**Background**

Sappers who search ground by hand lose much of their time to undergrowth, and the tripwires hidden in it put them at risk. They need a small remote-controlled chain flail on wheels that goes ahead of them, cuts the growth and breaks the wires while its operator stays in cover. It prepares lanes for hand search; it does not declare ground clear of mines.

**Goals**

- Beat a lane at least 1.1 m wide, with chain tips at 25 m/s or more, to at least 20 mm below the surface, and follow uneven ground without the operator's help.
- Travel at 4 km/h or more. The body clears the ground by 170 mm, and the flail can be raised 250 mm clear.
- Travel up and down slopes of 10 degrees with the flail raised, and stay on all wheels in a commanded stop there.
- Drive power of 8 kW in all, at 48 V, for at least 25 minutes. The energy store is then exchanged in the field without tools.
- The flail stands still within 3 s of a stop command or a loss of power. Stops can be given at the machine and by radio.

**Constraints**

- 20 machines a year.
- For the trailer: at most 3.0 m long, 1.8 m wide and 1.5 m high with the flail at rest, and 500 kg.
- Wheels fit the unit's spares: six M12 bolts on a 112 mm circle, with a 66 mm pilot hole.
- Jams load the flail's shaft with up to 70 N m, and the wheels of one side with up to 450 N m.
- A stuck machine is pulled out backward with 4,000 N.
- IP54. Stones and wire thrown by the chains must not reach drives or electrics.

# The design

**Keeping the rear wheels down**

The flail has to hang ahead of everything that could set off a wire, so the machine is nose-heavy, and that decides the layout. My mass budget is 365 kg, but bought drives tend to come out heavier, so I calculate loads with 420 kg, or 4,120 N.

With the head raised I estimate the mass centre 155 mm behind the front axle and about 385 mm high. The rear wheels then lift at 155/385 = 0.40 of the weight as braking force. A commanded stop at 0.2 g on 10 degrees downhill would need (0.17 + 0.2)/0.98 = 0.38, which is too close. The controllers therefore slow the wheels at 0.15 g, which needs (0.17 + 0.15)/0.98 = 0.33. The 38 kg battery makes that possible. Midway between the axles it would sit 600 mm further forward, moving the mass centre by 38 × 600/420 = 54 mm, and the limit would fall to 0.26. So it goes behind the rear axle, and the wheel motors point rearward too.

I steer by speed difference. One motor per wheel looks simpler, but the front axle carries about four fifths of the weight with the head up, and half the torque would sit at wheels with little grip. I therefore put one 1.5 kW gearmotor on each side, midway, with a chain to each axle. The ratio is 30 × 35/14 = 75, so 4.8 N m at the motor gives about 285 N m at 80% efficiency, and 3,000 rpm gives 40 rpm at the wheels. Climbing 10 degrees, with 0.15 of the weight lost in soft ground, takes 1,320 N, or 215 N m a side. Turning on the spot is harder: with even axle loads and friction of 0.7 it takes 0.7 × 4,120 × 0.43 = 1,240 N m, which is about 345 N m a side. That lies inside the 450 N m peak but above the rating, so such turns must be short.

Each gearmotor has a spring brake of 2 N m, which grips by itself if the supply fails. Both together give 2 × 2 × 75/0.324 = 926 N, or 0.22 of the weight, and hold the machine on 10 degrees, where 0.17 is needed. The gears' drag raises the grip to about 0.22/0.8 = 0.28, well below 0.40. Brakes of 3.5 N m would grip with 0.39 or more, and a raised head might rock down onto its skids.

Tyres would meet cut wire all day. I use open steel wheels, 649 mm over 20 cleats: three rolled box hoops, six box spokes and a laser-cut disc. Each 35 mm axle of 42CrMo4 runs in two flange bearings 162 mm apart. A front wheel's 1.7 kN acts about 202 mm outside the outer bearing, and in a tight turn 1.2 kN pushes sideways at the ground, 324 mm below the axis. Together they bend the axle to about 174 MPa, against a yield point of 750 MPa if quenched and tempered. Fatigue at the keyway and cone has still to be worked out. The hub sits on a 1:10 cone. Drawn on with 55 kN, at friction of 0.12, it carries 55,000 × 0.12 × 0.016/0.17 = 620 N m, so a jam of 450 N m does not work the key loose.

**A head that follows the ground**

Two box arms carry the rotor between them and ride on tube skids. They pivot ahead of the front wheels, in bronze bushes. Each bush's boss is welded into two walls with 48 mm between them, so a blow on one skid goes into them as forces in their planes. A 60 mm square cross tube inside the hull joins both arms, so they rise together.

Electric spindles could lift the head, but a self-locking spindle holds it where it stands and will not let it drop into a hollow. I choose two hydraulic cylinders that only pull. Each has 603 mm² of working area. At 25 bar, on their shortest lever of 205 mm and at 90%, they give 555 N m, against an estimated 325 N m from the head's weight. With the lowering valve wide open, 12 l/min lets the rotor sink at about 0.54 m/s. Closed, the check valve holds the head. With a flat battery, a pull knob at the tail opens the lowering valve by cable. A spring bolt locks it fully raised for transport and for work beneath it.

The rotor motor could sit at the arm's nose. Its 14.8 kg would then add 109 N m to the lift and push the mass centre 26 mm forward. I hang it on the pivot axis instead, where the distance to the rotor stays fixed at 750 mm as the head moves. A cross shaft runs out through the right pivot to a toothed belt inside the arm.

**Twenty-five chains**

The motor's 5 kW at 2,300 rpm pass through 22 and 50 teeth, so the rotor turns at 1,012 rpm with about 45 N m. The tips run at a radius of 309 mm, hence 33 m/s. Each 363 g chain pulls on its bolt with 0.363 × 106² × 0.169 = 690 N. One missing chain therefore shakes the whole head, and must be replaced before work goes on. The rows hold nine, eight and eight chains, set so that they balance each other. A coupling slips at 40 N m on the motor side, or 91 N m at the rotor, above the 70 N m jam load.

The rotor's bearing housings have their flanges inside the arms. Housings and bearings draw out through the open arm, and the rotor then swings out with the head in one piece.

A sloping shield of 4 mm wear steel covers the front. It hangs on six studs between rubber cushions, with wide washers that hold it even if the rubber is gone. The belly is wear steel too, 2.5 mm thick.

**Power, heat and leads**

At full rating the drives take 120 + 2 × 36 = 192 A, so a 100 Ah lithium iron phosphate pack lasts 31 minutes. It comes out through its own hatch: four wing screws, four wing nuts and its plugs. At 48 V, 192 A make 9.2 kW for 8 kW at the motors' shafts, and the wheels' gears and chains lose another 0.6 kW. So about 1.8 kW turns into heat in the hull, which a 300 m³/h filter fan carries off with a rise of some 18 K. Whether the drives bear that on a hot day is to be tested.

The hoses to the cylinders pass close over the front wheels, so a steel trough lies between. The motor's leads have a bow that takes up the head's swing. The rotor's speed pickup is wired through a square conduit in the arm and a tube beside the cross shaft. A tripod lifts receiver and camera above the shield and carries a stop button on each rear leg. Both buttons and the radio's stop contacts act on a two-channel relay without software.

**Building twenty a year**

At this volume I want no moulds or dies. Plate is laser-cut and folded, box and tube are sawn, and round parts are turned. S355 does for most of it. Welding pulls things out of line, so pivot bosses are bored and rotor seats ground after welding.

Hull and wheel drives come first. Then the right arm, the cradle with its motor and the left arm go in, followed by rotor and belt. Wheels, cylinders, electrics, tripod, lids and battery follow; shield and chains come last. For service, lids and arm covers unscrew from outside.

**Check against the brief**

The model that follows lacks two things asked for below, the latch on the battery's hatch and flatter skids, and this holds up its release.

- Lane: met, 1.25 m against 1.1 m. Tip speed: met, 33 m/s against 25. Depth: whole chains reach past the 20 mm asked for; whether the motor beats them through hard soil isn't shown. When the arms are level, the skids' soles hang 15 mm above the wheels' ground, so on the level the chains dig 24 + 15 = 39 mm deep; the rotor's load there is to be tested. Where the skids ride 58 mm above the wheels' ground, the arms tip by 4 degrees onto the skids' heels and lift the rotor by 49 mm, which leaves 309 - (285 + 49 - 58) = 33 mm. Legs 15 mm longer would leave only 16 mm there.
- Following the ground: missed at sharp edges, as told below; elsewhere to be tested.
- Travel: met, 4.9 km/h against 4. Body clearance: met, 193 mm against 170, under the heads of the floor's studs. Raised flail: met, 285 + 317 - 309 = 293 mm under the hanging chains and 306 mm under the skids, against 250.
- Slope: to be tested on a ramp. I estimate 0.33 against 0.40. From full speed the commanded stop takes 0.63 m.
- Power: met, 5 + 2 × 1.5 = 8 kW at 48 V. Endurance: met by calculation with a new pack, 31 minutes against 25; a cold or aged one is to be tested. Tool-free exchange: met, with wing screws, wing nuts and plugs.
- Flail stop: the chains alone take 0.31 × 106/18 = 1.8 s on the spring brake. I expect 2.5 s in all; to be tested. Stops at machine and by radio: met, by two buttons and the receiver's contacts.
- Size: met, 2.63 × 1.60 × 1.27 m within 3.0 × 1.8 × 1.5 m. Mass: 365 to 420 kg expected; to be weighed.
- Wheel fit: met, six M12 on 112 mm and a 65.6 mm pilot for the 66 mm hole. Jam loads: the cone holds 620 N m and the coupling passes 70 N m; to be tested on the whole drive.
- Recovery pull: 14 MPa across the eye's hole; its welds are to be pull-tested.
- IP54 and protection from stones: to be tested.

Some weak spots remain. The wheels span 1.38 m, so the outer 65 mm of each rolls on unbeaten ground; lanes must overlap, and wheel tracks mark nothing as safe. The skids run wholly on such ground. This stays open: a head 130 mm wider would cover the wheels only, and the buyer has yet to be asked about the rest. A chain that loses one link digs only 39 - 24 = 15 mm deep, which misses the 20 mm, and must be replaced at once. The flail does not dig out buried mines. The skids are steep, so the operator lifts the head over sharp edges. The brief allows no such help, so their front legs must be made flatter. If the supply fails at full speed down 10 degrees, the spring brakes need about 1 m to stop the machine, or 2 m if the gears run freely; this is to be tested on the ramp too. The head must also be lowered before the battery comes out, and nothing enforces it: this need is missed. A latch worked by the head must keep the battery's hatch shut until the head is down. How it reaches from the pivot to the hatch, and how it lets go when the skids rest on high ground, has to be worked out. Receiver and camera are assumed to be one 50 g unit; separate ones will be heavier.

design.py (build123d, millimetres) builds the pieces and their assembly, and ends with product, the parts list, where each made piece names the folder of its shop programs. Its other words: bodies: what moves as one, the first standing still; joins: how the copies of a body hold; joints: a tree, each at 0 in the pose drawn; stops: copies that meet at the end of a range; loops: pins that close a linkage; couples: gears, screws, belts and cables; rolls: how it runs on the floor; cables: drawn only; order: each copy with the way it comes from, and how far; show: about six seconds of the product at work; along: threaded on before the wire is fixed; digs: goes into the ground; yearly: how many are made in a year; spec: the ratings, loads, sizes and flows of such a product; drives: what moves each axis; tools: tool points with their payload. Part 1 of 5:

FILE: design.py
"""Remote-controlled chain flail on four steel cage wheels. x to the right, y to the rear, z up."""
import functools
import math

from build123d import *


def sin(a):
    return math.sin(math.radians(a))


def cos(a):
    return math.cos(math.radians(a))


def tan(a):
    return math.tan(math.radians(a))


def polar(r, a, centre=(0, 0)):
    return centre[0] + r * cos(a), centre[1] + r * sin(a)


def bearing_of(p, q):
    """The direction from p to q, in degrees."""
    return math.degrees(math.atan2(q[1] - p[1], q[0] - p[0]))


def bolt_circle(d, count, start=0):
    return [polar(d / 2, start + 360 * k / count) for k in range(count)]


def corners(a, b):
    return [(i * a / 2, j * b / 2) for i in (-1, 1) for j in (-1, 1)]


# ---------------------------------------------------------------- sizes
SIDES = (1, -1)
UP = (Align.CENTER, Align.CENTER, Align.MIN)
DOWN = (Align.CENTER, Align.CENTER, Align.MAX)
PITCH = {3: 0.5, 5: 0.8, 6: 1, 8: 1.25, 10: 1.5, 12: 1.75}
CORE = {5: 4.2, 6: 5, 8: 6.8, 10: 8.5, 12: 10.2}
CLEAR = {3: 3.4, 5: 5.5, 6: 6.6, 8: 9, 10: 11, 12: 13.5}
HEX = {5: (8, 3.5, 4.7), 6: (10, 4, 5.2), 8: (13, 5.3, 6.8), 10: (16, 6.4, 8.4), 12: (18, 7.5, 10.8)}  # flats, head, nut
WASHER_T = 2.5  # ISO 7089 M12
WELD_NUTS = {6: 7, 8: 10, 10: 13, 12: 15}  # ISO 21670 heights
SHOULDERS = {5: (7, 4, 7, 11, 2.7), 6: (8, 4, 9, 13, 3.1), 8: (10, 20, 13, 16, 7)}  # by thread: shoulder and its length, thread length, head and its height
KEYS = {8: (7, 4, 3.3), 10: (8, 5, 3.3)}  # DIN 6885 by width: height, depth in the shaft, depth in the hub
SHAFT_PLAY, CROSS_PLAY = 0.05, 0.01  # come off each keyed seat, and off the fast cross shaft, which is ground bar, h6
STUD_HEAD, STUD_HOLE, STRAP_HOLE = (26, 2), 10, 11  # M8 weld screws

# Wheels
HOOP_R, HOOP_W, HOOP_T, HOOP_PITCH = 305, 30, 15, 95
HOOP_WALL = 1.5  # box section
HOOP_FLAT = HOOP_W / 2 - 2 * HOOP_WALL
CLEATS, CLEAT_H, CLEAT_T, CLEAT_SWEEP, CLEAT_BEND = 20, 18, 4, 27, 8
WHEEL_W = 2 * HOOP_PITCH + HOOP_W
WHEEL_X, MID_Y = 580, 1560
SPOKES, SPOKE_W, SPOKE_WALL, SPOKE_FROM = 6, 25, 1.5, 38  # the spokes run in past the bolts, over the hub's flange
DISC_D, DISC_T, WHEEL_PILOT = 160, 6, 66
WHEEL_BOLTS = bolt_circle(112, SPOKES, 180 / SPOKES)  # one M12 between each two spokes
CLEAT_NEAR = (HOOP_FLAT * tan(CLEAT_SWEEP) + CLEAT_T / cos(CLEAT_SWEEP), (HOOP_PITCH - HOOP_FLAT) * tan(CLEAT_SWEEP))
CLEAT_LEAD = sum(CLEAT_NEAR) / 2  # the point leads by this, so that the cleat sits on all three hoops
CLEAT_SEAT = math.sqrt(HOOP_R**2 - (CLEAT_LEAD - CLEAT_NEAR[0]) ** 2)
CLEAT_TIP = (CLEAT_SEAT + CLEAT_H, WHEEL_W / 2 * tan(CLEAT_SWEEP) + CLEAT_T * cos(CLEAT_SWEEP) - CLEAT_LEAD)
AXLE_Z = math.hypot(*CLEAT_TIP)
SPOKE_L = math.sqrt((HOOP_R - HOOP_T) ** 2 - SPOKE_W**2 / 4) - SPOKE_FROM

# Wheel drive: 30:1 gearmotor, then ISO 606 12B chain at 14:35
CHAIN_PITCH, CHAIN_ROLLER, CHAIN_LINKS, TOOTH_W = 19.05, 12.07, 70, 11.1
PINION_N, SPROCKET_N, PINION_L, SPROCKET_L, PINION_HUB, SPROCKET_HUB = 14, 35, 35, 45, 62, 64
CHAIN_X = {"rear": 262, "front": 297}
WEB_X, WEB_T, WEB_Y = 235, 3, 1060  # the bulkhead that carries gearmotor and inner bearings
AXLE_D, AXLE_FROM, HUB_L, HUB_D, HUB_FLANGE_D, HUB_FLANGE_T, HUB_PILOT_L = 35, 188, 62, 58, 136, 12, 4
HUB_FACE = WHEEL_X - SPOKE_W / 2 - DISC_T
HUB_X = HUB_FACE + HUB_PILOT_L - HUB_L
TAPER, TAPER_L = 1 / 10, 58  # the cone of DIN 1449; drawn on with 55 kN, it carries 620 N m by friction, and the key only backs it up
TAPER_MID = AXLE_D - round(TAPER * TAPER_L / 2)
AXLE_TO = HUB_X + TAPER_L  # the axle ends short of the cap, which so bears on the hub alone
AXLE_KEY, AXLE_CAP, HUB_BOLT_L = (10, 50), (56, 10), 35
HUB_HOLES, HUB_HOLE = bolt_circle(98, SPOKES), 24
SPROCKET_KEY, SPROCKET_KEY_X = (10, 80), 296
GEARBOX, GEARBOX_BOLTS, GEARBOX_SPIGOT, MOTOR_BOX, MOTOR_BOX_AT = (150, 150, 130), corners(120, 120), 80, (70, 130, 44), 230
OUTPUT_D, OUTPUT_L, OUTPUT_KEY, OUTPUT_KEY_Z = 30, 95, (8, 70), 56
SNUBBER_BORE, SNUBBER_D, SNUBBER_W = 20, 47, 25  # NATR20 track roller
SNUBBER_OFF, SNUBBER_SLOT, SPINDLE_D = 250, 65, 28  # the slot takes up one pitch of the chain
POST_W, POST_T, POST_BEND, POST_FOOT = 40, 4, 8, 40
COLLAR_L = CHAIN_X["rear"] - SNUBBER_W / 2 - WEB_X - WEB_T
POST_X = CHAIN_X["front"] + SNUBBER_W / 2 + COLLAR_L
UCF = {  # UCF207, UCF205, and UCFC205 with its spigot
    "Axle": dict(bore=35, play=SHAFT_PLAY, side=117, hub=90, bolts=corners(92, 92), hole=14, flange=16, high=34, ring=(46.1, 1.5, 44.4), seal=62, grub=(8, 6, 39)),
    "Shaft": dict(bore=25, play=CROSS_PLAY, side=95, hub=68, bolts=corners(70, 70), hole=12, flange=14, high=27, ring=(33.8, 1.7, 35.8), seal=45, grub=(6, 5, 31)),
    "Steady": dict(bore=25, play=CROSS_PLAY, side=115, hub=66, bolts=bolt_circle(90, 4, 45), hole=12, flange=10, high=21, ring=(33.8, -4.3, 29.8), seal=45, grub=(6, 5, 25), spigot=(70, 6)),
}
AXLE_BOLTS, SHAFT_BOLTS, STEADY_BOLTS = (size["bolts"] for size in UCF.values())
SEAL_D, SEAL_W, SEAL_DEPTH, SEAL_LIP_D, SEAL_TIGHT = 52, 7, 8, 36, 0.2
SEAL_PLATE_W, SEAL_PLATE_T, SEAL_STUD_L = 76, 10, 25
SEAL_STUDS = bolt_circle(70, 2)  # the plate floats on them until a fitting sleeve in its lip has centred it on the axle


def pitch_radius(teeth):
    return CHAIN_PITCH / 2 / sin(180 / teeth)


def chain_centres():
    """The distance at which the chain closes over both sprockets, and the slope of its runs."""
    c = 450
    for _ in range(6):
        a = math.degrees(math.asin((pitch_radius(SPROCKET_N) - pitch_radius(PINION_N)) / c))
        c = (CHAIN_LINKS - PINION_N * (0.5 - a / 180) - SPROCKET_N * (0.5 + a / 180)) * CHAIN_PITCH / 2 / cos(a)
    return c, a


CHAIN_C, CHAIN_SLOPE = chain_centres()
AXLE_Y = {"rear": MID_Y + CHAIN_C, "front": MID_Y - CHAIN_C}
CHAIN_PLATE_H = 16.1
SNUBBER_Z = AXLE_Z + SNUBBER_OFF * tan(CHAIN_SLOPE) + (pitch_radius(PINION_N) + CHAIN_PLATE_H / 2 + SNUBBER_D / 2) / cos(CHAIN_SLOPE)

# Shield: s runs down the slope from the top edge, depth goes in from the outer face
SHIELD_TOP, SHIELD_SLOPE, SHIELD_L, SHIELD_T = (1083, 759), 37, 565, 4
SHIELD_W, KNEE_W, APRON_W = 1400, 1360, 790
APRON_SLOPE, APRON_L, LIP_ANGLE, LIP_L, LIP_BEND = 72, 190, 50, 24, 12
TAB_W, TAB_T, TAB_L, SHORT_TAB_L = 16, 4, 90, 60
TABS = [(275, 392, 0), (451, 540, 90)]  # s, x, turn
APRON_TAB = (70, 390)
TAB_HOLE = CLEAR[6]  # under each tab: it holds the plate while its edges are broken, and is then plug-welded from behind
TAB_HOLES = {"Shield": [(down, s * x) for down, x, _ in TABS for s in SIDES], "Apron": [(APRON_TAB[0], s * APRON_TAB[1]) for s in SIDES]}
MOUNT_D, MOUNT_H, MOUNT_STUD = 30, 20, 16
MOUNT_DEPTH = SHIELD_T + STUD_HEAD[1]
FRAME_DEPTH = MOUNT_DEPTH + MOUNT_H
FRAME_W, FRAME_WALL, RAIL_X, MOUNT_S, BUMPER = 40, 2, 385, (60, 260), (525, 300)
BRACKET_S, BRACKET_L = 485, 50  # the third row of mounts stands on the hull's sides, well below the shield's mass centre
CUSHION_D, CUSHION_SQUEEZE, CUSHION_SPIGOT = 32, 1, (22, 4)  # a cushion on each side of the frame takes blow and rebound
SLEEVE_D, SLEEVE_WALL, SLEEVE_L = 14, 1.5, FRAME_W + 2 * MOUNT_H  # the nut tightens on it
SHIELD_STUD_L, SNUB_WASHER = 100, (11, 34, 3)  # stud and ISO 7094 washer hold the shield even with the rubber gone
ANCHOR_S, ANCHOR_X, ANCHOR_D = -11, 305, 18


def on_shield(s, depth=0):
    return polar(depth, 270 + SHIELD_SLOPE, polar(s, 180 + SHIELD_SLOPE, SHIELD_TOP))


def shield_s(z, depth):
    """How far down the slope the line at that depth comes to height z."""
    return (on_shield(0, depth)[1] - z) / sin(SHIELD_SLOPE)


# Hull
HULL_X, HULL_T, HULL_BEND, FLOOR_Z, DECK_Z, DECK_T = 400, 3, 6, 195, 467, 2
SKIN_T, BELLY_BEND = 2.5, 8  # belly and nose; the belly is wear plate, like the shield
TAIL_Y = 2400  # the battery lies behind the rear axle, and balances the lifted head on slopes to 22 degrees
WALL_X, FLOOR, DECK_TOP = HULL_X - HULL_T, FLOOR_Z + SKIN_T, DECK_Z + DECK_T
NOSE_S = shield_s(DECK_Z, FRAME_DEPTH)
NOSE = [on_shield(NOSE_S, FRAME_DEPTH), on_shield(SHIELD_L - 5, FRAME_DEPTH), (610, 255), (670, FLOOR_Z)]
BELLY = [NOSE[-1], (TAIL_Y, FLOOR_Z), (TAIL_Y, DECK_Z)]
DECK_X, DECK_Y, HATCH_X, LID_LAP, LID_SCREW_OFF = 410, (NOSE[0][0] - 2, TAIL_Y + 6), 330, 28, 15
HATCHES = {"Front": (780, 1360), "Rear": (1500, TAIL_Y - 29)}
LID_T, GASKET_T, GASKET_GAP, GASKET_W = 2, 3, 2, 10  # shoulder screws squeeze the foam by a third
LID_SCREW_STEP, LID_SCREWS_FROM = 0.46, 900  # further forward the shield leaves a driver no room, and hooks hold the lid
HOOKS, HOOK_PITCH, HOOK_T, HOOK_H, HOOK_FOOT, HOOK_REACH = 5, 155, 10, 14, 15, 14
BEAM_W, BEAM_Y = 25, 1458  # stiffens the deck under the tripod's front foot
WEB_WINDOWS = [(1330, 284, 250, 112), (1790, 284, 250, 112), (2210, 254, 260, 56)]  # y, z, long, high
WEB_STEP = (2070, 2120, 310)  # behind the rear axle the bulkhead falls from y to y, down to z
GUSSET_OFF, GUSSET_T, GUSSET_H, GUSSET_TOP, GUSSET_TOE = 78, 2, DECK_Z - FLOOR, 45, 125  # one each side of a gearbox ties its bulkhead, over its whole height, to floor and wall; the front one also to the deck
GUSSET_HOLE, GUSSET_HOLE_AT = 50, (118, 50)  # lightens it
CHAIN_WAY, CHAIN_WAYS_Z = (68, 56), (-54, 48)  # for both runs of either chain, from the axles' height
EYE_Z, EYE_T, EYE_R, EYE_HOLE = 260, 12, 23, 22
EYE_X = WEB_X + (WEB_T - EYE_T) / 2  # the eyes pull on the bulkheads
SWITCH_X, SWITCH_Z, CHARGE_Z, SWITCH_HOLE, SWITCH_DEPTH = 195, 412, 335, 22.3, 47  # 22 mm panel fittings

# Arms: a runs from the rotor axis to the pivot, b upward
PIVOT, ARM_L = (715, 285), 750
ROTOR = (PIVOT[0] - ARM_L, PIVOT[1])
ARM_RANGE = (-10, 25)
ARM_X, ARM_H, ARM_R, ARM_T, BAND_W, RIM_T, COVER_T = 695, 160, 50, 3, 90, 5, 2
BAND_X = ARM_X + ARM_T
RIM_X = BAND_X + BAND_W
COVER_X = RIM_X + RIM_T + GASKET_GAP
FACET_TILT, FACET_OFF, ROOT_OFF, BAND_TAIL = 11, 80, 72, 40
ARM_SPAN = ARM_L + ROOT_OFF - FACET_OFF  # the arm's outline repeats, turned, about half of this
ARM_B = ARM_H / 2 - ARM_R
ARM_NOSE = [(-(FACET_OFF - ARM_R + b * sin(FACET_TILT)) / cos(FACET_TILT), b) for b in (ARM_B, -ARM_B)]
ARM_CENTRES = ARM_NOSE + [(ARM_SPAN - a, -b) for a, b in ARM_NOSE]
RIM_W, RIM_EDGE = 11, 8  # the rim that the covers are screwed to
SEAM_A, COVER_PITCH = 62, 125
SCREW_B = ARM_H / 2 - RIM_EDGE
END_SCREWS = [polar(ARM_R - RIM_EDGE, 135, ARM_NOSE[0]), polar(ARM_R - RIM_EDGE, 230, ARM_NOSE[1]), (SEAM_A - 12, SCREW_B), (SEAM_A - 12, -SCREW_B)]
SIDE_SCREWS = [(ARM_SPAN / 2 + k * COVER_PITCH, b) for k in range(-2, 3) for b in (SCREW_B, -SCREW_B)]
COVER_SCREWS = END_SCREWS + SIDE_SCREWS + [(ARM_SPAN - a, -b) for a, b in END_SCREWS]
WINDOW, WINDOW_AT, RIB, RIB_AT, RIB_SLANT = (76, 26), (575, 33), (80, 10, 10), (565, -19), 18
BLOCK, BLOCK_AT, CHEEK_LUG_AT = (50, 30, 8), (620, -48), (140, 62)
LUG_R, LUG_OUT, LUG_HOLE, LUG_T = 12, 12, 11, 5  # lashing eyes on cheeks and skids
COVER_TAB, COVER_TABS_A, ARM_CHAIN, SKID_X = (40, 12), (SEAM_A - 8, 22 - FACET_OFF), (765, 690), 743
NOSE_PLATE_D, NOSE_PLATE_T = 132, 10  # the bolted ring round each rotor housing
ROOT_PLATE_W, ROOT_PLATE_T, ROOT_BORE, LEAD_SLOT = 100, 12, 74, 14
TRUNNION_D, TRUNNION_WALL, FLANGE_D, FLANGE_T, FLANGE_PLUG_R = 88.9, 2.6, 140, 6, 59
JOURNAL_D, JOURNAL_X, JOURNAL_BORE, JOURNAL_PILOT, JOURNAL_HOLLOW, JOURNAL_WEB, SHOULDER_T = 80, 324, 36, 42, 71, 14, 10
JOURNAL_R, DOWEL = 28, (8, 20)  # screws, dowels and the lead's way share one circle, which a driver reaches through the trunnion
JOURNAL_SCREWS, JOURNAL_DOWELS = ([polar(JOURNAL_R, s * a) for a in angles for s in SIDES] for angles in ((20, 60, 140), (100,)))
BOSS_X, BOSS_L, BOSS_D, BOSS_NECK, BOSS_RELIEF = 340, 74, 110, (100, 50), 90  # both bosses are bored in line in the welded hull
BUSH_D, BUSH_L, BUSH_FLANGE, SHOULDER_D = 88, 36, 5, 98
PIVOT_WEB_X, PIVOT_WEB_S, PIVOT_WEB_HEEL = 346, 515, [(820, FLOOR_Z), (790, 320)]  # a second wall boxes each boss in with belly and nose
NIPPLE_Z, BUSH_TIGHT, JOURNAL_PLAY = 30, 0.1, 0.4  # pressing closes the bush by 0.1; the rest lets the journal lean 0.4 degrees
SHIM_D, SHIM_T, END_PLAY = 100, 2, 0.3  # shims of 0 to 4 take up the welded widths
SHOULDER_X = BOSS_X + BOSS_L + BUSH_FLANGE + END_PLAY + SHIM_T
TRUNNION_X = SHOULDER_X + SHOULDER_T
LOCK_R, LOCK_ANGLE, LOCK_LUG_R, LOCK_FOOT, LOCK_EYE_T, LOCK_LEVER_T = 85, 100, 21, 36, 15, 8  # a bolt on the left journal locks the raised head to the hull
LOCK_PIN, LOCK_HOLE, LOCK_TRAVEL, LOCK_THREAD, LOCK_HEX, LOCK_BODY_L, LOCK_GUIDE, LOCK_KNOB = 16, 18, 16, (24, 2, 14), (27, 12), 40, 36, (40, 24)
SKID_D, SKID_WALL, ELBOW_R, SKID_R, SKID_RUN, SKID_RISE, SKID_END = 60.3, 2.9, 50.8, 100, 100, 60, 92
SKID_COLLAR_D, SKID_COLLAR_T = 72, 3
SOLE_Z = 15  # with the arms level; at 0, the chains would dig only 16 deep where the skids ride 58 above the wheels' ground
FACET = polar(ARM_R + SKID_COLLAR_T, 180 + FACET_TILT, (ROTOR[0] + (ARM_NOSE[0][0] + ARM_NOSE[1][0]) / 2, ROTOR[1]))
SKID_START = polar(ELBOW_R, 270 + FACET_TILT, polar(ELBOW_R, 180 + FACET_TILT, FACET))
SKID_LEG = (SKID_START[1] - SOLE_Z - SKID_D / 2 - SKID_R * (1 - sin(FACET_TILT))) / cos(FACET_TILT)
SKID_PATH = [SKID_LEG, 90 - FACET_TILT, SKID_RUN, SKID_RISE, SKID_END]
SKID_HEEL = SKID_START[0] + SKID_LEG * sin(FACET_TILT) + SKID_R * cos(FACET_TILT) + SKID_RUN
STRUT_START = polar(SKID_END, SKID_RISE, polar(SKID_R, SKID_RISE - 90, (SKID_HEEL, SOLE_Z + SKID_D / 2 + SKID_R)))

# Cradle and rotor drive
CRADLE_W, CRADLE_WALL, CRADLE_R, CRADLE_ANGLE = 60, 2, 112, 12
CRANK_T, STEADY_X, STEADY_T, MOTOR_X, MOTOR_PLATE_T = 12, 245, 10, 95, 10
CRANK_R, CRANK_SEAT = 45, (82, 1)  # both seats are faced, and their pilots bored, in line in the welded cradle
CRANK_X = JOURNAL_X + CRANK_SEAT[1] - CRANK_T
MOTOR_D, MOTOR_L, MOTOR_SPIGOT, MOTOR_SHAFT, MOTOR_BOLTS = 150, 260, 95, (24, 50), bolt_circle(115, 4, 45)  # IEC B14, C140
COWL_D, COWL_L = 156, 80  # over brake and fan
SPIGOT_PLAY = 0.04  # motor and steady bearing sit in milled seats, which a ground mandrel keeps in line while the cradle is welded
MOTOR_SEAT, STEADY_SEAT = MOTOR_SPIGOT + SPIGOT_PLAY, UCF["Steady"]["spigot"][0] + SPIGOT_PLAY
SHAFT_D, SHAFT_FROM, SHAFT_KEY, STUB_D = 25, 160, (8, 32), 30
COUPLING_X, COUPLING_D, COUPLING_L = 108, 68, 90
PULLEY_X, PULLEY_W, PULLEY_FLANGE, PULLEY_CAP_D, CAP_T = BAND_X + ROOT_PLATE_T + UCF["Shaft"]["ring"][2], 38, (3, 2), 40, 5
PULLEY_END = PULLEY_X + PULLEY_W
BELT_PITCH, BELT_TEETH, MOTOR_TEETH, ROTOR_TEETH = 8, 225, 22, 50  # HTD 8M: the centres are fixed, and a toothed belt neither beds in nor stretches
BELT_W, BELT_BACK, BELT_LAND, TOOTH_R, TOOTH_DROP, TOOTH_PLAY = 30, 1.55, 0.69, 2.5, 1.55, 0.25  # back, land and each tooth's centre from the pitch line
SMALL_PULLEY, LARGE_PULLEY = (teeth * BELT_PITCH / math.pi for teeth in (MOTOR_TEETH, ROTOR_TEETH))
BELT_WAY = 148  # lets the belt in over the rotor pulley's flange
IDLER_A, IDLER_D, IDLER_SLEEVE, IDLER_SLOT = 340, 80, 27, (10, 35)  # on the back of the slack run; the slot gives paths of 1798 to 1807, for a belt made to within 1
IDLER_X, BRACKET_W, BRACKET_T = PULLEY_X - 1, 40, 10
SLIDE_W, SLIDE_T, SLIDE_DROP, SLIDE_NUT = 34, 15, 65, 12  # a bolt from under the arm draws the idler down
SLIDE_X = IDLER_X - BRACKET_T - SLIDE_T
CONDUIT_W, CONDUIT_WALL, CONDUIT_A, LEAD_TUBE_TO = 15, 1.5, (220, 640), 680  # keep the pickup's lead off the belt and the cross shaft
LEAD_WAY = CONDUIT_W - 2 * CONDUIT_WALL  # passes an M8 plug
PICKUP_X, PICKUP_A, PICKUP_GAP, PICKUP_L, PICKUP_T = 716, 70, 1.5, 70, 6


def belt_runs(idler_b):
    """The pitch line from the top of the rotor pulley, under the idler and round the motor pulley: each wheel's centre, radius, first normal and wrap, and the straight after it."""
    wheels = [((0, 0), LARGE_PULLEY / 2), ((IDLER_A, idler_b), -IDLER_D / 2 - BELT_BACK), ((ARM_L, 0), SMALL_PULLEY / 2)]
    spans = [(bearing_of(p, q) + math.degrees(math.acos((r - s) / math.dist(p, q))), math.sqrt(math.dist(p, q) ** 2 - (r - s) ** 2)) for (p, r), (q, s) in zip(wheels, wheels[1:] + wheels[:1])]
    top = [(90, 0)]
    return [(p, r, on, (on - off) % math.copysign(360, r), straight) for (p, r), (on, _), (off, straight) in zip(wheels + wheels[:1], top + spans, spans + top)]


def belt_length(idler_b):
    return sum(r * math.radians(wrap) + straight for _, r, _, wrap, straight in belt_runs(idler_b))


def idler_setting():
    """Where in its slot the idler draws the belt taut."""
    low, high = IDLER_SLOT
    for _ in range(30):
        b = (low + high) / 2
        low, high = (b, high) if belt_length(b) > BELT_TEETH * BELT_PITCH else (low, b)
    return b


def belt_teeth():
    """The centre of each tooth."""
    teeth, s = [], 0
    for p, r, on, wrap, straight in belt_runs(IDLER[1]):
        arc = r * math.radians(wrap)
        while s < arc + straight:
            teeth.append(polar(max(s - arc, 0), on - wrap - 90, polar(r - TOOTH_DROP, on - math.degrees(min(s, arc) / r), p)))
            s += BELT_PITCH
        s -= arc + straight
    return teeth[:BELT_TEETH]


IDLER = (IDLER_A, idler_setting())
SHAFT_TURN = bearing_of((ARM_L, 0), [p for p in belt_teeth() if p[0] > ARM_L][1])  # a groove of the motor pulley lies over its keyway

# Rotor
TUBE_D, TUBE_WALL, TUBE_X = 55, 4, 638
MOUNTS, MOUNT_PITCH = 25, 51  # three rows in turn, with a chain on every track
ROW_DROP, ROW_TWIST = 34.2, 0.0175  # so far under the level, and so twisted a mm, the two rows of eight balance the row of nine in force and couple
EAR_R, EAR_T, EAR_GAP, BOLT_R, FLAIL_BOLT_D = 11, 5, 10, 42, SHOULDERS[8][0]
WEIGHT_R, WEIGHT_ARC, WEIGHT_T, WEIGHT_X = 42, 56, 12, 584  # two at each end, turned toward the light side on the balancing machine and then welded
LINK_D, LINK_P, LINK_W, FLAIL_LINKS, DRAPE = 8, 24, 27, 11, 30
FALL_FORWARD = (0, 6, 12, 21)
SHIELD_CHAINS = {-1: [-28, 0, 6, 6, 8, 8, 6, 4, 4, 2, 0], 1: [6] + [0] * 10}
LINK_STEP = LINK_P - 0.02  # the links lie a hair apart
FLAIL_L = FLAIL_LINKS * LINK_STEP + LINK_D - FLAIL_BOLT_D / 2  # flung, the tips strike 39 under the skids' soles
ROTOR_BEARING = (35, 72, 23)  # 2207-2RS
BEARING_FLOAT = {1: 0.15, -1: 2.5}  # to the housing's shoulder: the right outer ring locates the rotor, the left one slides
CLIP_FLOAT = {1: 0.15, -1: 1}  # to its circlip, which takes a sideways push on a skid before the wrap guard can rub
BEARING_X = {s: BAND_X - CLIP_FLOAT[s] - ROTOR_BEARING[2] for s in SIDES}
HOUSING_X, HOUSING_BODY = 656, 86
HOUSING_D, HOUSING_T = 122, 10  # the flange lies inside the arm, so housing, bearing and seal draw out through it; turned 45 degrees, its threads take jacking screws
HOUSING_PLAY, HOUSING_GROOVE = 0.3, (75, 2.65)  # DIN 472 groove for a bore of 72
ROTOR_SWING, ROTOR_SWING_AT = 5.4, (676, -580)  # with both housings out, the rotor slides to the right as its left end rises over the arm
HOUSING_BOLTS = bolt_circle(104, 4, 45)
HOUSING_NOSE, ROTOR_SEAL = (72, 12), (45, 62, 8)
GUARD_D, GUARD_BORE, GUARD_T, GUARD_TIGHT, GUARD_GAP = 80, 48, 6, 0.08, (1, 3)  # a cup turns over each housing's nose, and keeps soil and twine from the seal
GUARD_X = HOUSING_X - GUARD_GAP[1] - GUARD_T
STUB_SPIGOT, STUB_COLLAR, STUB_VEE, STUB_NECK, STUB_FLAT = 30, GUARD_X - TUBE_X, 3.5, 34, (16, 4)
STUB_GROOVE, PIN_GROOVE = (33, 1.6), (15.2, 1.1)  # DIN 471 grooves for shafts of 35 and 16

# Stays: single-acting cylinders that pull the head up. It takes 13 bar at most; the relief valve's 30 bar limit each to 1.8 kN.
STAY_X, STAY_FOOT, STAY_PIN_AT = 735, (420, 390), (30, 6)
STAY_TOP = on_shield(*STAY_PIN_AT)
STAY_D, ROD_D, ROD_OUT, BLEEDER = 40, 16, 154, (8, 10, 50)  # closed, the piston bottoms with the eye 6 clear of the gland
PIN_D, PIN_HOLE, STAY_EYE_R, STAY_EYE_T, FORK_T, FORK_GAP, FORK_CAP = 16, 16.5, 17, 20, 6, 21, (28, 48, 3)
FOOT_TAIL, EYE_TAIL = 30, 34
STAY_BORE, STAY_PLAY, PISTON_L, GLAND_L = 32, 0.06, 20, 34
BREATHER_D = 4  # the air side breathes and drains at its lowest point, through a flush sintered filter
PORT_D, PORT_H, PORT_AT, PORT_THREAD, HOSE = 18, 16, 24, (12, 1.5, 10), 12  # the oil comes by a DN6 hose to an ISO 6149 port in the eye, and runs down the rod
VALVE_H, VALVE_L = 14, 52  # the burst valve's steel elbow ends behind the shield
PIN_GRIP = FORK_GAP + 2 * FORK_T + 0.2


def stay_length(lift):
    return math.dist(STAY_TOP, polar(math.dist(PIVOT, STAY_FOOT), bearing_of(PIVOT, STAY_FOOT) - lift, PIVOT))


STAY_L, STAY_ANGLE = stay_length(0), bearing_of(STAY_FOOT, STAY_TOP)
STAY_RANGE = [stay_length(lift) - STAY_L for lift in ARM_RANGE[::-1]]
STROKE, BORE_TO = STAY_RANGE[1] - STAY_RANGE[0], STAY_L - ROD_OUT - GLAND_L
PACK, PACK_BASE, PACK_MOTOR, PACK_Y = (110, 110, 140), (166, 140, 4), (80, 95), 1880
PACK_BOLTS, PACK_PORT = corners(142, 110), (45, -22)
HOSE_S, HOSE_X, HOSE_Z, HOSE_HOLE = (FRAME_W + HOSE) / 2 + 1, 382, 453, 20  # each hose is tied along its shield post
TROUGH_X, TROUGH_L, TROUGH_LIP_L, TROUGH, TROUGH_T, TROUGH_DEPTH = 580, 240, 200, (58, 28), 2, 48  # a steel trough on the shield bar lies between hose and front wheel
HOSE_DEPTH = (on_shield(HOSE_S)[1] - DECK_TOP - 25) / cos(SHIELD_SLOPE)
HOSE_Y = on_shield(HOSE_S, HOSE_DEPTH)[0], PACK_Y + PACK_PORT[1]  # through the deck, through the bulkhead

# Tripod
LEG_W, LEG_WALL, APEX_Z, APEX_Y, APEX, APEX_T, FOOT_T = 30, 1.5, 1254, 2030, (116, 70), 5, 6
FOOT_TOP = DECK_TOP + FOOT_T
FRONT_LEG = (Vector(0, 1430, FOOT_TOP), Vector(0, 2018, APEX_Z))
REAR_LEG = (Vector(384, 2222, 650), Vector(38, 2038, APEX_Z))
FOOT, FOOT_BOLTS, LEAD_HOLE = (50, 104), 76, 24
LEG_TILT = [(top - low).get_angle(Vector(0, 0, 1)) for low, top in (FRONT_LEG, REAR_LEG)]
RECEIVER, RECEIVER_SCREWS, CAMERA, LENS_D = (34, 46, 14), [(-8, 36), (8, 36)], (34, 22, 12), 12
STATION, STATION_Z, STATION_T, STATION_SCREWS, STATION_FLOOR = (68, 68, 53), 605, 5, [(-24, -24), (24, 24)], 7  # an emergency stop on each rear leg

# Electrics
BATTERY, BATTERY_Y, PAD_T, PAD_GAP, PAD_W = (300, 360, 240), TAIL_Y - 241, 6, 4, 40
STRAP_Y, STRAP, STRAP_T, STRAP_STUD_X = [BATTERY_Y + s * 88 for s in SIDES], (356, 30), 3, 164  # wing nuts draw each strap down onto two posts, and so squeeze the pads
STOP_W, STOP_WALL, STOP_L = 25, 1.5, 200
POLE, POLE_X, POLE_IN = (26, 26, 22), 90, 30
HANDLE, HANDLE_X = (16, 130, 22), 125
BATTERY_TOP = FLOOR + PAD_GAP + BATTERY[2]
BAY, COAMING_W, COAMING_WALL, LID_RIB_L = 380, 25, 1.5, 668  # the battery lifts out through a hatch of its own in the rear lid
RIB_PLUG_T, RIB_PLUG_L = 2, 12  # a plug covers each sawn end of the lid's ribs
COAMING_OFF, COAMING_Z = (BAY + COAMING_W) / 2, DECK_TOP + GASKET_GAP + LID_T
LID_RIBS_Y = (1642, BATTERY_Y - COAMING_OFF, BATTERY_Y + COAMING_OFF)  # they carry lid and fan to the deck on either side
BAY_LID, BAY_SKIRT, BAY_BEND, BAY_CORNER = BAY + 2 * COAMING_W + 8, (BAY - 6, 18), 3, 4  # its side skirts drop between the ribs
BAY_SCREWS, BAY_HOLE, RIVET_NUT = bolt_circle(2 * COAMING_OFF, 4), 8, (9, 13, 20)
SINK_W, SINK_Y, SINK_T = 200, (1005, 1665), 8
SINK_STUDS = [(x, y) for x in (-80, 80) for y in (SINK_Y[0] + 16, SINK_Y[1] - 16)]
UNIT_FLANGE = 5
UNITS = {  # body, screws, places on the heat plate
    "Rotor controller": ((156, 144, 62), corners(174, 120), [(0, 1115)]),
    "Wheel controller": ((80, 116, 48), [(0, -67), (0, 67)], [(50, 1280), (-50, 1280)]),
    "Fuse block": ((156, 56, 36), [(-87, 0), (87, 0)], [(0, 1405)]),
    "Contactor": ((70, 60, 70), [(0, -39), (0, 39)], [(-50, 1510)]),
    "Converter": ((70, 60, 32), [(0, -39), (0, 39)], [(50, 1500)]),
    "Main fuse": ((96, 36, 36), [(-57, 0), (57, 0)], [(-30, 1605)]),
    "Tilt sensor": ((36, 36, 20), [(0, -27), (0, 27)], [(68, 1596)]),
}
WALL_UNITS, WALL_UNIT, WALL_UNIT_AT, WALL_UNIT_SCREWS = {1: "Safety relay", -1: "Brake chopper"}, (100, 80, 45), (1385, 405), [(0, -48), (0, 48)]  # on the bulkheads
RESISTOR, RESISTOR_AT, RESISTOR_BOLTS = (60, 230, 30), (-155, 1290), [(0, -130), (0, 130)]  # on the floor, which takes its heat
BOX, BOX_Y, BOX_WALL, BOX_LID_T, BOX_POST = (240, 98, 74), 942, 3, 3, 24
BOX_Z = FLOOR + MOUNT_H
BOX_MOUNTS, BOX_SCREWS = corners(130, 50), corners(BOX[0] - 12, BOX[1] - 12) + corners((BOX[0] - 12) / 3, BOX[1] - 12)
BOX_BOSS, BOX_STOP_D = (10, 15), 6
BOARD, BOARD_HOLES, SOCKET_Y, ENTRY_Z = (210, 72, 1.6), corners(200, 62) + [(0, 31), (0, -31)], 20, 50
ENTRY_D, PLUG_D, PLUG_L = 8, 11, 26  # M8 connectors, IEC 61076-2-104
# Their inserts differ wherever the pin-outs do. Pins: supply 3 poles, battery 4. Sockets: pickup 3, tilt and receiver 4, stop 5, controllers 6, lift 8, sounder 4 D-coded, contactor 4 P-coded.
BOARD_HOLE, BOARD_CORNER = 3.2, 2
SOCKETS = {name: 17 * (k - 5.5) for k, name in enumerate(
    ["contactor", "left wheel", "battery", "rotor", "lift", "supply", "right wheel", "tilt", "receiver", "stop", "sounder", "pickup"])}
PACK_STUDS = [(x, PACK_Y + y) for x, y in PACK_BOLTS]
BELLY_STUDS = {25: SINK_STUDS + PACK_STUDS + [(RESISTOR_AT[0] + x, RESISTOR_AT[1] + y) for x, y in RESISTOR_BOLTS], 10: [(x, BOX_Y + y) for x, y in BOX_MOUNTS]}
MAIN_LEAD, PHASE_LEAD, MOTOR_LEAD, BRAKE_LEAD, BRANCH_LEAD, SIGNAL, MAST_LEAD = 13, 11, 12, 8, 6, 4, 8  # diameters: 50, 35, 3 x 6, 16 and 10 mm2, screened cores
CLAMP, CLAMP_PITCH, CLAMP_Z, CLAMP_Y = (24, 52, 30), 28, 425, {1: (1250, 1680, 1930, 2050), -1: (1930, 2050)}
FAN, FAN_BASE, FAN_HOLE, FAN_SCREWS, FAN_Y = (220, 220, 100), (256, 256, 4), 200, corners(236, 236), 1800
FAN_PLUG_X = 60
VENT, VENT_HOLE, VENT_SCREWS, VENT_X = (116, 260, 10), (90, 220), corners(80, 242), 140
STOP_LEAD_Y = 2295
TAIL_HOLES = [(s * SWITCH_X, z, SWITCH_HOLE) for s in SIDES for z in (SWITCH_Z, CHARGE_Z)]


# ---------------------------------------------------------------- shapes that many pieces share
def flat(sketch, thickness):
    with BuildPart() as part:
        extrude(sketch, amount=thickness, dir=(0, 0, 1))
    return part.part


def broken(profile):
    """A profile of (r, z) or (r, z, chamfer) with its chamfers cut."""
    points = []
    for before, p, after in zip(profile[-1:] + profile[:-1], profile, profile[1:] + profile[:1]):
        points += [polar(p[2], bearing_of(p, q), p) for q in (before, after)] if len(p) == 3 else [p]
    return points


def turned(profile):
    with BuildPart() as part:
        with BuildSketch(Plane.XZ):
            Polygon(*broken(profile), align=None)
        revolve(axis=Axis.Z)
    return part.part


def ring(bore, d, z0, z1, edge=0):
    return [(r / 2, z, edge) if edge and r else (r / 2, z) for r, z in ((bore, z0), (d, z0), (d, z1), (bore, z1))]


def hole(at, along, d, depth):
    return {"at": list(at), "along": list(along), "d": d, "depth": depth}


def tapped(at, along, d, depth, drilled=None):
    return {**hole(at, along, CORE[d], drilled or depth + 3 * PITCH[d] + 0.3 * CORE[d]), "tap": d, "tap_depth": depth}


def drilled(shape, holes):
    """The shape with drilled and tapped holes; depth runs to the drill's tip."""
    with BuildPart() as part:
        add(shape)
        for h in holes:
            r, deep = h.get("ream", h["d"]) / 2, h["depth"]
            with Locations(Plane(h["at"], z_dir=h["along"])):
                add(turned([(0, -0.5), (r, -0.5), (r, deep - 0.6 * r), (0, deep)]), mode=Mode.SUBTRACT)
                if "tap" in h:
                    add(turned(ring(0, h["tap"], -0.5, h["tap_depth"])), mode=Mode.SUBTRACT)
    return part.part


def box_section(w, wall):
    return {"type": "box", "w": w, "h": w, "wall": wall, "r": 2 * wall}


def tube_section(d, wall):
    return {"type": "tube", "d": d, "wall": wall}


def sawn(section, length, start=0, end=0):
    """Stock along z from 0; start and end are the mitres."""
    with BuildPart() as part:
        with BuildSketch(Plane.XY.offset(-100)):
            if section["type"] == "box":
                w, wall = section["w"], section["wall"]
                RectangleRounded(w, w, 2 * wall)
                RectangleRounded(w - 2 * wall, w - 2 * wall, wall, mode=Mode.SUBTRACT)
            else:
                Circle(section["d"] / 2)
                if "wall" in section:
                    Circle(section["d"] / 2 - section["wall"], mode=Mode.SUBTRACT)
        extrude(amount=length + 200)
        split(bisect_by=Plane((0, 0, 0), z_dir=(-sin(start), 0, cos(start))), keep=Keep.TOP)
        split(bisect_by=Plane((0, 0, length), z_dir=(-sin(end), 0, cos(end))), keep=Keep.BOTTOM)
    return part.part


def run_through(points, t, r):
    """Straights and bend angles, in turn, of a sheet whose underside runs through the points."""
    ways = [bearing_of(p, q) for p, q in zip(points, points[1:])]
    run = [math.dist(*points[:2])]
    for k in range(1, len(ways)):
        angle = (ways[k] - ways[k - 1] + 180) % 360 - 180
        setback = (r + t * (angle > 0)) * tan(abs(angle) / 2)
        run[-1] -= setback
        run += [angle, math.dist(*points[k:k + 2]) - setback]
    return run


def run_line(run, radius, height=0):
    """A line of straights and arcs in the xz plane; radius(angle) is that of a bend at height 0."""
    p, way = (0, height), 0
    with BuildLine(Plane.XZ) as line:
        for k, size in enumerate(run):
            if k % 2:
                r = math.copysign(radius(size), size) - height
                centre = polar(r, way + 90, p)
                q = polar(r, way + size - 90, centre)
                ThreePointArc(p, polar(r, way + size / 2 - 90, centre), q)
                way += size
            else:
                q = polar(size, way, p)
                Line(p, q)
            p = q
    return line.wire(), Vector(p[0], 0, p[1])


def folded(run, t, r, width):
    """Sheet that starts along +x with its underside on z = 0; positive angles fold up."""
    (under, a), (over, b) = (run_line(run, lambda angle: r + t * (angle > 0), h) for h in (0, t))
    with BuildPart() as part:
        edge = Face(Wire([*under.edges(), Edge.make_line(a, b), *over.edges(), Edge.make_line((0, 0, t), (0, 0, 0))]))
        extrude(edge.moved(Pos(0, -width / 2, 0)), amount=width, dir=(0, 1, 0))
    return part.part


def pierced(shape, places, d, t):
    with BuildPart() as part:
        add(shape)
        with Locations(*places):
            Cylinder(d / 2, 4 * t, mode=Mode.SUBTRACT)
    return part.part


def with_keyways(shaft, keyways):
    """Closed keyways on +x of a shaft along z: (diameter, middle, (width, length))."""
    with BuildPart() as part:
        add(shaft)
        for d, z, (w, length) in keyways:
            with BuildSketch(Plane.YZ.offset(d / 2 - KEYS[w][1])):
                with Locations((0, z)):
                    SlotOverall(length, w, rotation=90)
            extrude(amount=10, mode=Mode.SUBTRACT)
    return part.part


def broached(hub, d, w):
    with BuildPart() as part:
        add(hub)
        Box(d / 2 + KEYS[w][2], w, 400, align=(Align.MIN, Align.CENTER, Align.CENTER), mode=Mode.SUBTRACT)
    return part.part


def lug_outline(r, tail, half, bore=0):
    """A round head at the origin whose flanks run to a foot, 2 x half wide, at x = tail."""
    touch = bearing_of((0, 0), (tail, half)) + math.degrees(math.acos(r / math.hypot(tail, half)))
    with BuildSketch() as outline:
        with BuildLine():
            Polyline(polar(r, -touch), (tail, -half), (tail, half), polar(r, touch))
            ThreePointArc(polar(r, touch), (-r, 0), polar(r, -touch))
        make_face()
        if bore:
            Circle(bore / 2, mode=Mode.SUBTRACT)
    return outline.sketch


def pad(size, t, holes=(), corner=4):
    """A plate with rounded corners; holes: (places, diameter)."""
    with BuildPart() as part:
        with BuildSketch():
            RectangleRounded(*size, corner)
            for places, d in holes:
                with Locations(*places):
                    Circle(d / 2, mode=Mode.SUBTRACT)
        extrude(amount=t)
    return part.part


def through(places, d, t):
    """Holes tapped through a plate that lies on z = 0."""
    return [tapped((x, y, t), (0, 0, -1), d, t + 2 * PITCH[d]) for x, y in places]


def clear_holes(places, d, top, t):
    return [hole((x, y, top), (0, 0, -1), d, t + 0.4 * d) for x, y in places]


def dowel_holes(t):
    return [{**hole((x, y, 0), (0, 0, 1), DOWEL[0] - 0.2, t + 5), "ream": DOWEL[0]} for x, y in JOURNAL_DOWELS]


# ---------------------------------------------------------------- cutting lists
RAIL_DEPTH = FRAME_DEPTH + FRAME_W / 2
BAR_X = STAY_X + FORK_GAP / 2
CUTS = {  # section, length, mitres
    "Spoke": (box_section(SPOKE_W, SPOKE_WALL), SPOKE_L),
    "Shield bar": (box_section(FRAME_W, FRAME_WALL), 2 * BAR_X),
    "Shield rail": (box_section(FRAME_W, FRAME_WALL), shield_s(DECK_TOP, RAIL_DEPTH) - FRAME_W / 2, 0, 90 - SHIELD_SLOPE),
    "Shield post": (box_section(FRAME_W, FRAME_WALL), (on_shield(0, FRAME_DEPTH + FRAME_W)[1] - DECK_TOP) / cos(SHIELD_SLOPE), 0, -SHIELD_SLOPE),
    "Deck beam": (box_section(BEAM_W, 2), 2 * WEB_X),
    "Battery stop": (box_section(STOP_W, STOP_WALL), STOP_L),
    "Battery post": (box_section(STOP_W, STOP_WALL), BATTERY_TOP - FLOOR - STUD_HEAD[1]),
    "Lid rib": (box_section(COAMING_W, COAMING_WALL), LID_RIB_L),
    "Coaming": (box_section(COAMING_W, COAMING_WALL), BAY),
    "Shield bracket": (box_section(FRAME_W, FRAME_WALL), BRACKET_L),
    "Mount sleeve": (tube_section(SLEEVE_D, SLEEVE_WALL), SLEEVE_L),
    "Trunnion": (tube_section(TRUNNION_D, TRUNNION_WALL), BAND_X - TRUNNION_X),
    "Skid strut": (tube_section(SKID_D, SKID_WALL), (ROTOR[1] - ARM_H / 2 - STRUT_START[1]) / sin(SKID_RISE), 0, 90 - SKID_RISE),
    "Cradle tube": (box_section(CRADLE_W, CRADLE_WALL), 2 * CRANK_X),
    "Lead conduit": (box_section(CONDUIT_W, CONDUIT_WALL), CONDUIT_A[1] - CONDUIT_A[0]),
    "Rotor tube": (tube_section(TUBE_D, TUBE_WALL), 2 * TUBE_X),
    "Lead tube": (tube_section(CONDUIT_W, CONDUIT_WALL), LEAD_TUBE_TO - JOURNAL_X - JOURNAL_WEB),
    "Front leg": (box_section(LEG_W, LEG_WALL), (FRONT_LEG[1] - FRONT_LEG[0]).length, LEG_TILT[0], LEG_TILT[0]),
    "Rear leg": (box_section(LEG_W, LEG_WALL), (REAR_LEG[1] - REAR_LEG[0]).length, LEG_TILT[1] / 2, LEG_TILT[1]),
    "Leg post": (box_section(LEG_W, LEG_WALL), REAR_LEG[0].Z - FOOT_TOP, 0, -LEG_TILT[1] / 2),
    "Axle": ({"type": "round", "d": AXLE_D}, AXLE_TO - AXLE_FROM),
    "Cross shaft": ({"type": "round", "d": SHAFT_D}, PULLEY_END - SHAFT_FROM),
}

NOSE_RUN = run_through(NOSE, SKIN_T, HULL_BEND)
NOSE_RUN[-1] += SKIN_T * sin(bearing_of(*NOSE[-2:]))  # leaves a vee for the weld to the belly
NOSE_SLOPE_L = math.dist(*NOSE[:2])
OUTLETS = [Pos(NOSE_SLOPE_L, s * VENT_X) * Rot(0, -NOSE_RUN[1], 0) * Pos(NOSE_SLOPE_L - NOSE_RUN[0] + NOSE_RUN[2] / 2, 0) for s in SIDES]  # in the nose, behind the apron
CLEAT_POINTS = [(-WHEEL_W / 2, WHEEL_W / 2 * tan(CLEAT_SWEEP)), (0, 0), (WHEEL_W / 2, WHEEL_W / 2 * tan(CLEAT_SWEEP))]
BAND_START = (ARM_CENTRES[3][0] - BAND_TAIL, ARM_H / 2)
DRAW_HOLE = (IDLER[0] - ARM_SPAN + BAND_START[0], BAND_X + BAND_W / 2 - SLIDE_X - SLIDE_T / 2)
POST_H = SNUBBER_Z + POST_W / 2 - FLOOR

FOLDS = {  # run, thickness, inside radius, width
    "Belly": (run_through(BELLY, SKIN_T, BELLY_BEND), SKIN_T, BELLY_BEND, 2 * WALL_X),
    "Nose": (NOSE_RUN, SKIN_T, HULL_BEND, 2 * WALL_X),
    "Cleat": (run_through(CLEAT_POINTS, CLEAT_T, CLEAT_BEND), CLEAT_T, CLEAT_BEND, CLEAT_H),
    "Apron": ([APRON_L, LIP_ANGLE, LIP_L], SHIELD_T, LIP_BEND, APRON_W),
    **dict.fromkeys(("Arm band", "Idler band"), ([BAND_START[0] - ARM_NOSE[0][0], 90 + FACET_TILT, math.dist(*ARM_NOSE), 90 - FACET_TILT, BAND_TAIL], ARM_T, ARM_R - ARM_T, BAND_W)),
    "Snubber post": (run_through([(0, 0), (POST_H, 0), (POST_H, POST_FOOT)], POST_T, POST_BEND), POST_T, POST_BEND, POST_W),
    "Hose guard": (run_through([(0, 0), (TROUGH[0], 0), TROUGH], TROUGH_T, 2 * TROUGH_T), TROUGH_T, 2 * TROUGH_T, TROUGH_LIP_L),
    "Battery lid": (run_through([(0, 0), (BAY_LID / 2, 0), (BAY_LID / 2, BAY_SKIRT[1])], LID_T, BAY_BEND), LID_T, BAY_BEND, BAY_SKIRT[0]),  # from the middle to one skirt
}


def groove(r, z, floor, width):
    return [(r, z), (floor / 2, z), (floor / 2, z + width), (r, z + width)]


def cap_profile(d, t, screw):
    return [(CLEAR[screw] / 2, 0), (d / 2, 0, 0.5), (d / 2, t, 1)]


def cone_radius(z):
    """Of the axle's end and the hub's bore, z from the hub's inner face."""
    return (AXLE_D - SHAFT_PLAY - TAPER * z) / 2


def stub_seat(s):
    """From the spigot in the tube, over the weld's vee and the seats of guard and seal, to the bearing's shoulder."""
    spigot, track = TUBE_D / 2 - TUBE_WALL - 0.1, ROTOR_SEAL[0] / 2
    return [(0, -STUB_SPIGOT), (spigot, -STUB_SPIGOT, 1), (spigot, 0), (TUBE_D / 2, 0, STUB_VEE), (TUBE_D / 2, STUB_COLLAR, 0.5), (GUARD_BORE / 2, STUB_COLLAR),
            (GUARD_BORE / 2, STUB_TRACK, 0.5), (track, STUB_TRACK), (track, STUB_SEAT[s], 1), (SEAT_R, STUB_SEAT[s])]


def housing_profile(s):
    floor, end, body, seat = BEARING_X[s] - BEARING_FLOAT[s] - HOUSING_X, HOUSING_L + HOUSING_T, (HOUSING_BODY - HOUSING_PLAY) / 2, ROTOR_BEARING[1] / 2
    (nose, nose_l), (track, seal, seal_w) = HOUSING_NOSE, ROTOR_SEAL
    clip = groove(seat, HOUSING_L, *HOUSING_GROOVE)[::-1]
    return [(seal / 2, 0, 0.5), (nose / 2, 0, 0.5), (nose / 2, nose_l), (body, nose_l, 1), (body, HOUSING_L), (HOUSING_D / 2, HOUSING_L, 0.5), (HOUSING_D / 2, end, 0.5),
            (seat, end, 1), *clip, (seat, floor), (32.5, floor), (32.5, floor - 1), (track / 2 + 4, floor - 1), (track / 2 + 4, seal_w), (seal / 2, seal_w)]


STUB_TRACK, GUARD_L = STUB_COLLAR + GUARD_T, GUARD_T + HOUSING_NOSE[1]
STUB_SEAT = {s: BEARING_X[s] - TUBE_X for s in SIDES}
STUB_CLIP = {s: STUB_SEAT[s] + ROTOR_BEARING[2] for s in SIDES}
STUB_END = PULLEY_END - TUBE_X
SEAT_R = ROTOR_BEARING[0] / 2 + 0.005  # k5
JOURNAL_L = SHOULDER_X - JOURNAL_X
JOURNAL_END = JOURNAL_L + SHOULDER_T + 6
HOUSING_L = BAND_X - HOUSING_X
BUSH_Z = BOSS_L - BUSH_L
ANCHOR_L = FRAME_DEPTH + (LINK_W - LINK_D) / 2
SPINDLE_END = COLLAR_L + SNUBBER_W + CHAIN_X["front"] - CHAIN_X["rear"]
HUB_NECK = HUB_L - HUB_PILOT_L - HUB_FLANGE_T
PROFILES = {  # radius, z and chamfer, from the bore outward at the lower end
    "Hub": [(cone_radius(0), 0, 1), (HUB_D / 2, 0, 1), (HUB_D / 2, HUB_NECK, 3), (HUB_FLANGE_D / 2, HUB_NECK, 1), (HUB_FLANGE_D / 2, HUB_L - HUB_PILOT_L, 1),
            (WHEEL_PILOT / 2 - 0.2, HUB_L - HUB_PILOT_L), (WHEEL_PILOT / 2 - 0.2, HUB_L, 1), (cone_radius(HUB_L), HUB_L, 0.5)],
    "Axle cap": cap_profile(*AXLE_CAP, 12) + [(CLEAR[12] / 2, AXLE_CAP[1])],
    "Pulley cap": cap_profile(PULLEY_CAP_D, CAP_T, 6) + [(6.75, CAP_T), (CLEAR[6] / 2, CAP_T - 3.45)],  # ISO 10642 seat
    "Snubber spindle": [(CLEAR[12] / 2, 0.5 - COLLAR_L), (SNUBBER_BORE / 2 - 0.02, 0.5 - COLLAR_L, 0.5), (SNUBBER_BORE / 2 - 0.02, SNUBBER_W), (SPINDLE_D / 2, SNUBBER_W, 0.5),
                        (SPINDLE_D / 2, SPINDLE_END, 0.5), (CLEAR[12] / 2, SPINDLE_END)],
    "Snubber collar": ring(SNUBBER_BORE, SPINDLE_D, 0, COLLAR_L, 0.5),
    "Pivot boss": [(BOSS_RELIEF / 2, 0, 0.5), (BOSS_NECK[0] / 2, 0, 1), (BOSS_NECK[0] / 2, BOSS_NECK[1]), (BOSS_D / 2, BOSS_NECK[1], 1), (BOSS_D / 2, BOSS_L, 1),
                   (BUSH_D / 2, BOSS_L, 1), (BUSH_D / 2, BUSH_Z), (BOSS_RELIEF / 2, BUSH_Z)],
    "Pivot bush": [(JOURNAL_D / 2, 0, 0.5), ((BUSH_D + BUSH_TIGHT) / 2, 0, 1), ((BUSH_D + BUSH_TIGHT) / 2, BUSH_L), (SHOULDER_D / 2, BUSH_L),
                   (SHOULDER_D / 2, BUSH_L + BUSH_FLANGE, 0.5), (JOURNAL_D / 2, BUSH_L + BUSH_FLANGE, 1)],
    "Journal": [(JOURNAL_BORE / 2, -3, 0.5), (JOURNAL_PILOT / 2 - 0.15, -3, 0.5), (JOURNAL_PILOT / 2 - 0.15, 0), ((JOURNAL_D - JOURNAL_PLAY) / 2, 0, 1), ((JOURNAL_D - JOURNAL_PLAY) / 2, JOURNAL_L),
                (SHOULDER_D / 2, JOURNAL_L, 0.5), (SHOULDER_D / 2, JOURNAL_L + SHOULDER_T, 0.5), (TRUNNION_D / 2 - TRUNNION_WALL - 0.15, JOURNAL_L + SHOULDER_T),
                (TRUNNION_D / 2 - TRUNNION_WALL - 0.15, JOURNAL_END, 1), (JOURNAL_HOLLOW / 2, JOURNAL_END, 1), (JOURNAL_HOLLOW / 2, JOURNAL_WEB), (JOURNAL_BORE / 2, JOURNAL_WEB, 1)],
    "Drive housing": housing_profile(1),
    "Idle housing": housing_profile(-1),
    "Wrap guard": [((GUARD_BORE - GUARD_TIGHT) / 2, 0, 0.5), (GUARD_D / 2, 0, 5), (GUARD_D / 2, GUARD_L, 0.5), (HOUSING_NOSE[0] / 2 + GUARD_GAP[0], GUARD_L, 0.5),
                   (HOUSING_NOSE[0] / 2 + GUARD_GAP[0], GUARD_T), ((GUARD_BORE - GUARD_TIGHT) / 2, GUARD_T)],
    "Drive stub": stub_seat(1) + [*groove(SEAT_R, STUB_CLIP[1], *STUB_GROOVE), (SEAT_R, STUB_CLIP[1] + 6), (STUB_NECK / 2, STUB_CLIP[1] + 8), (STUB_NECK / 2, PULLEY_X - TUBE_X),
                                  ((STUB_D - SHAFT_PLAY) / 2, PULLEY_X - TUBE_X), ((STUB_D - SHAFT_PLAY) / 2, STUB_END - 0.5, 1), (0, STUB_END - 0.5)],
    "Idle stub": stub_seat(-1) + [(SEAT_R, STUB_CLIP[-1] - 0.5, 1), (0, STUB_CLIP[-1] - 0.5)],
    "Chain anchor": ring(0, ANCHOR_D, 0, ANCHOR_L, 0.5),
    "Axle": [(0, 0), (cone_radius(0), 0, 0.5), (cone_radius(0), HUB_X - AXLE_FROM), (cone_radius(TAPER_L), AXLE_TO - AXLE_FROM, 0.3), (0, AXLE_TO - AXLE_FROM)],
    "Cross shaft": ring(0, SHAFT_D - CROSS_PLAY, 0, CUTS["Cross shaft"][1], 0.5),
    "Stay pin": [(0, -4), (12, -4, 1), (12, 0), (PIN_D / 2, 0), *groove(PIN_D / 2, PIN_GRIP, *PIN_GROOVE), (PIN_D / 2, PIN_GRIP + 5, 1), (0, PIN_GRIP + 5)],
}
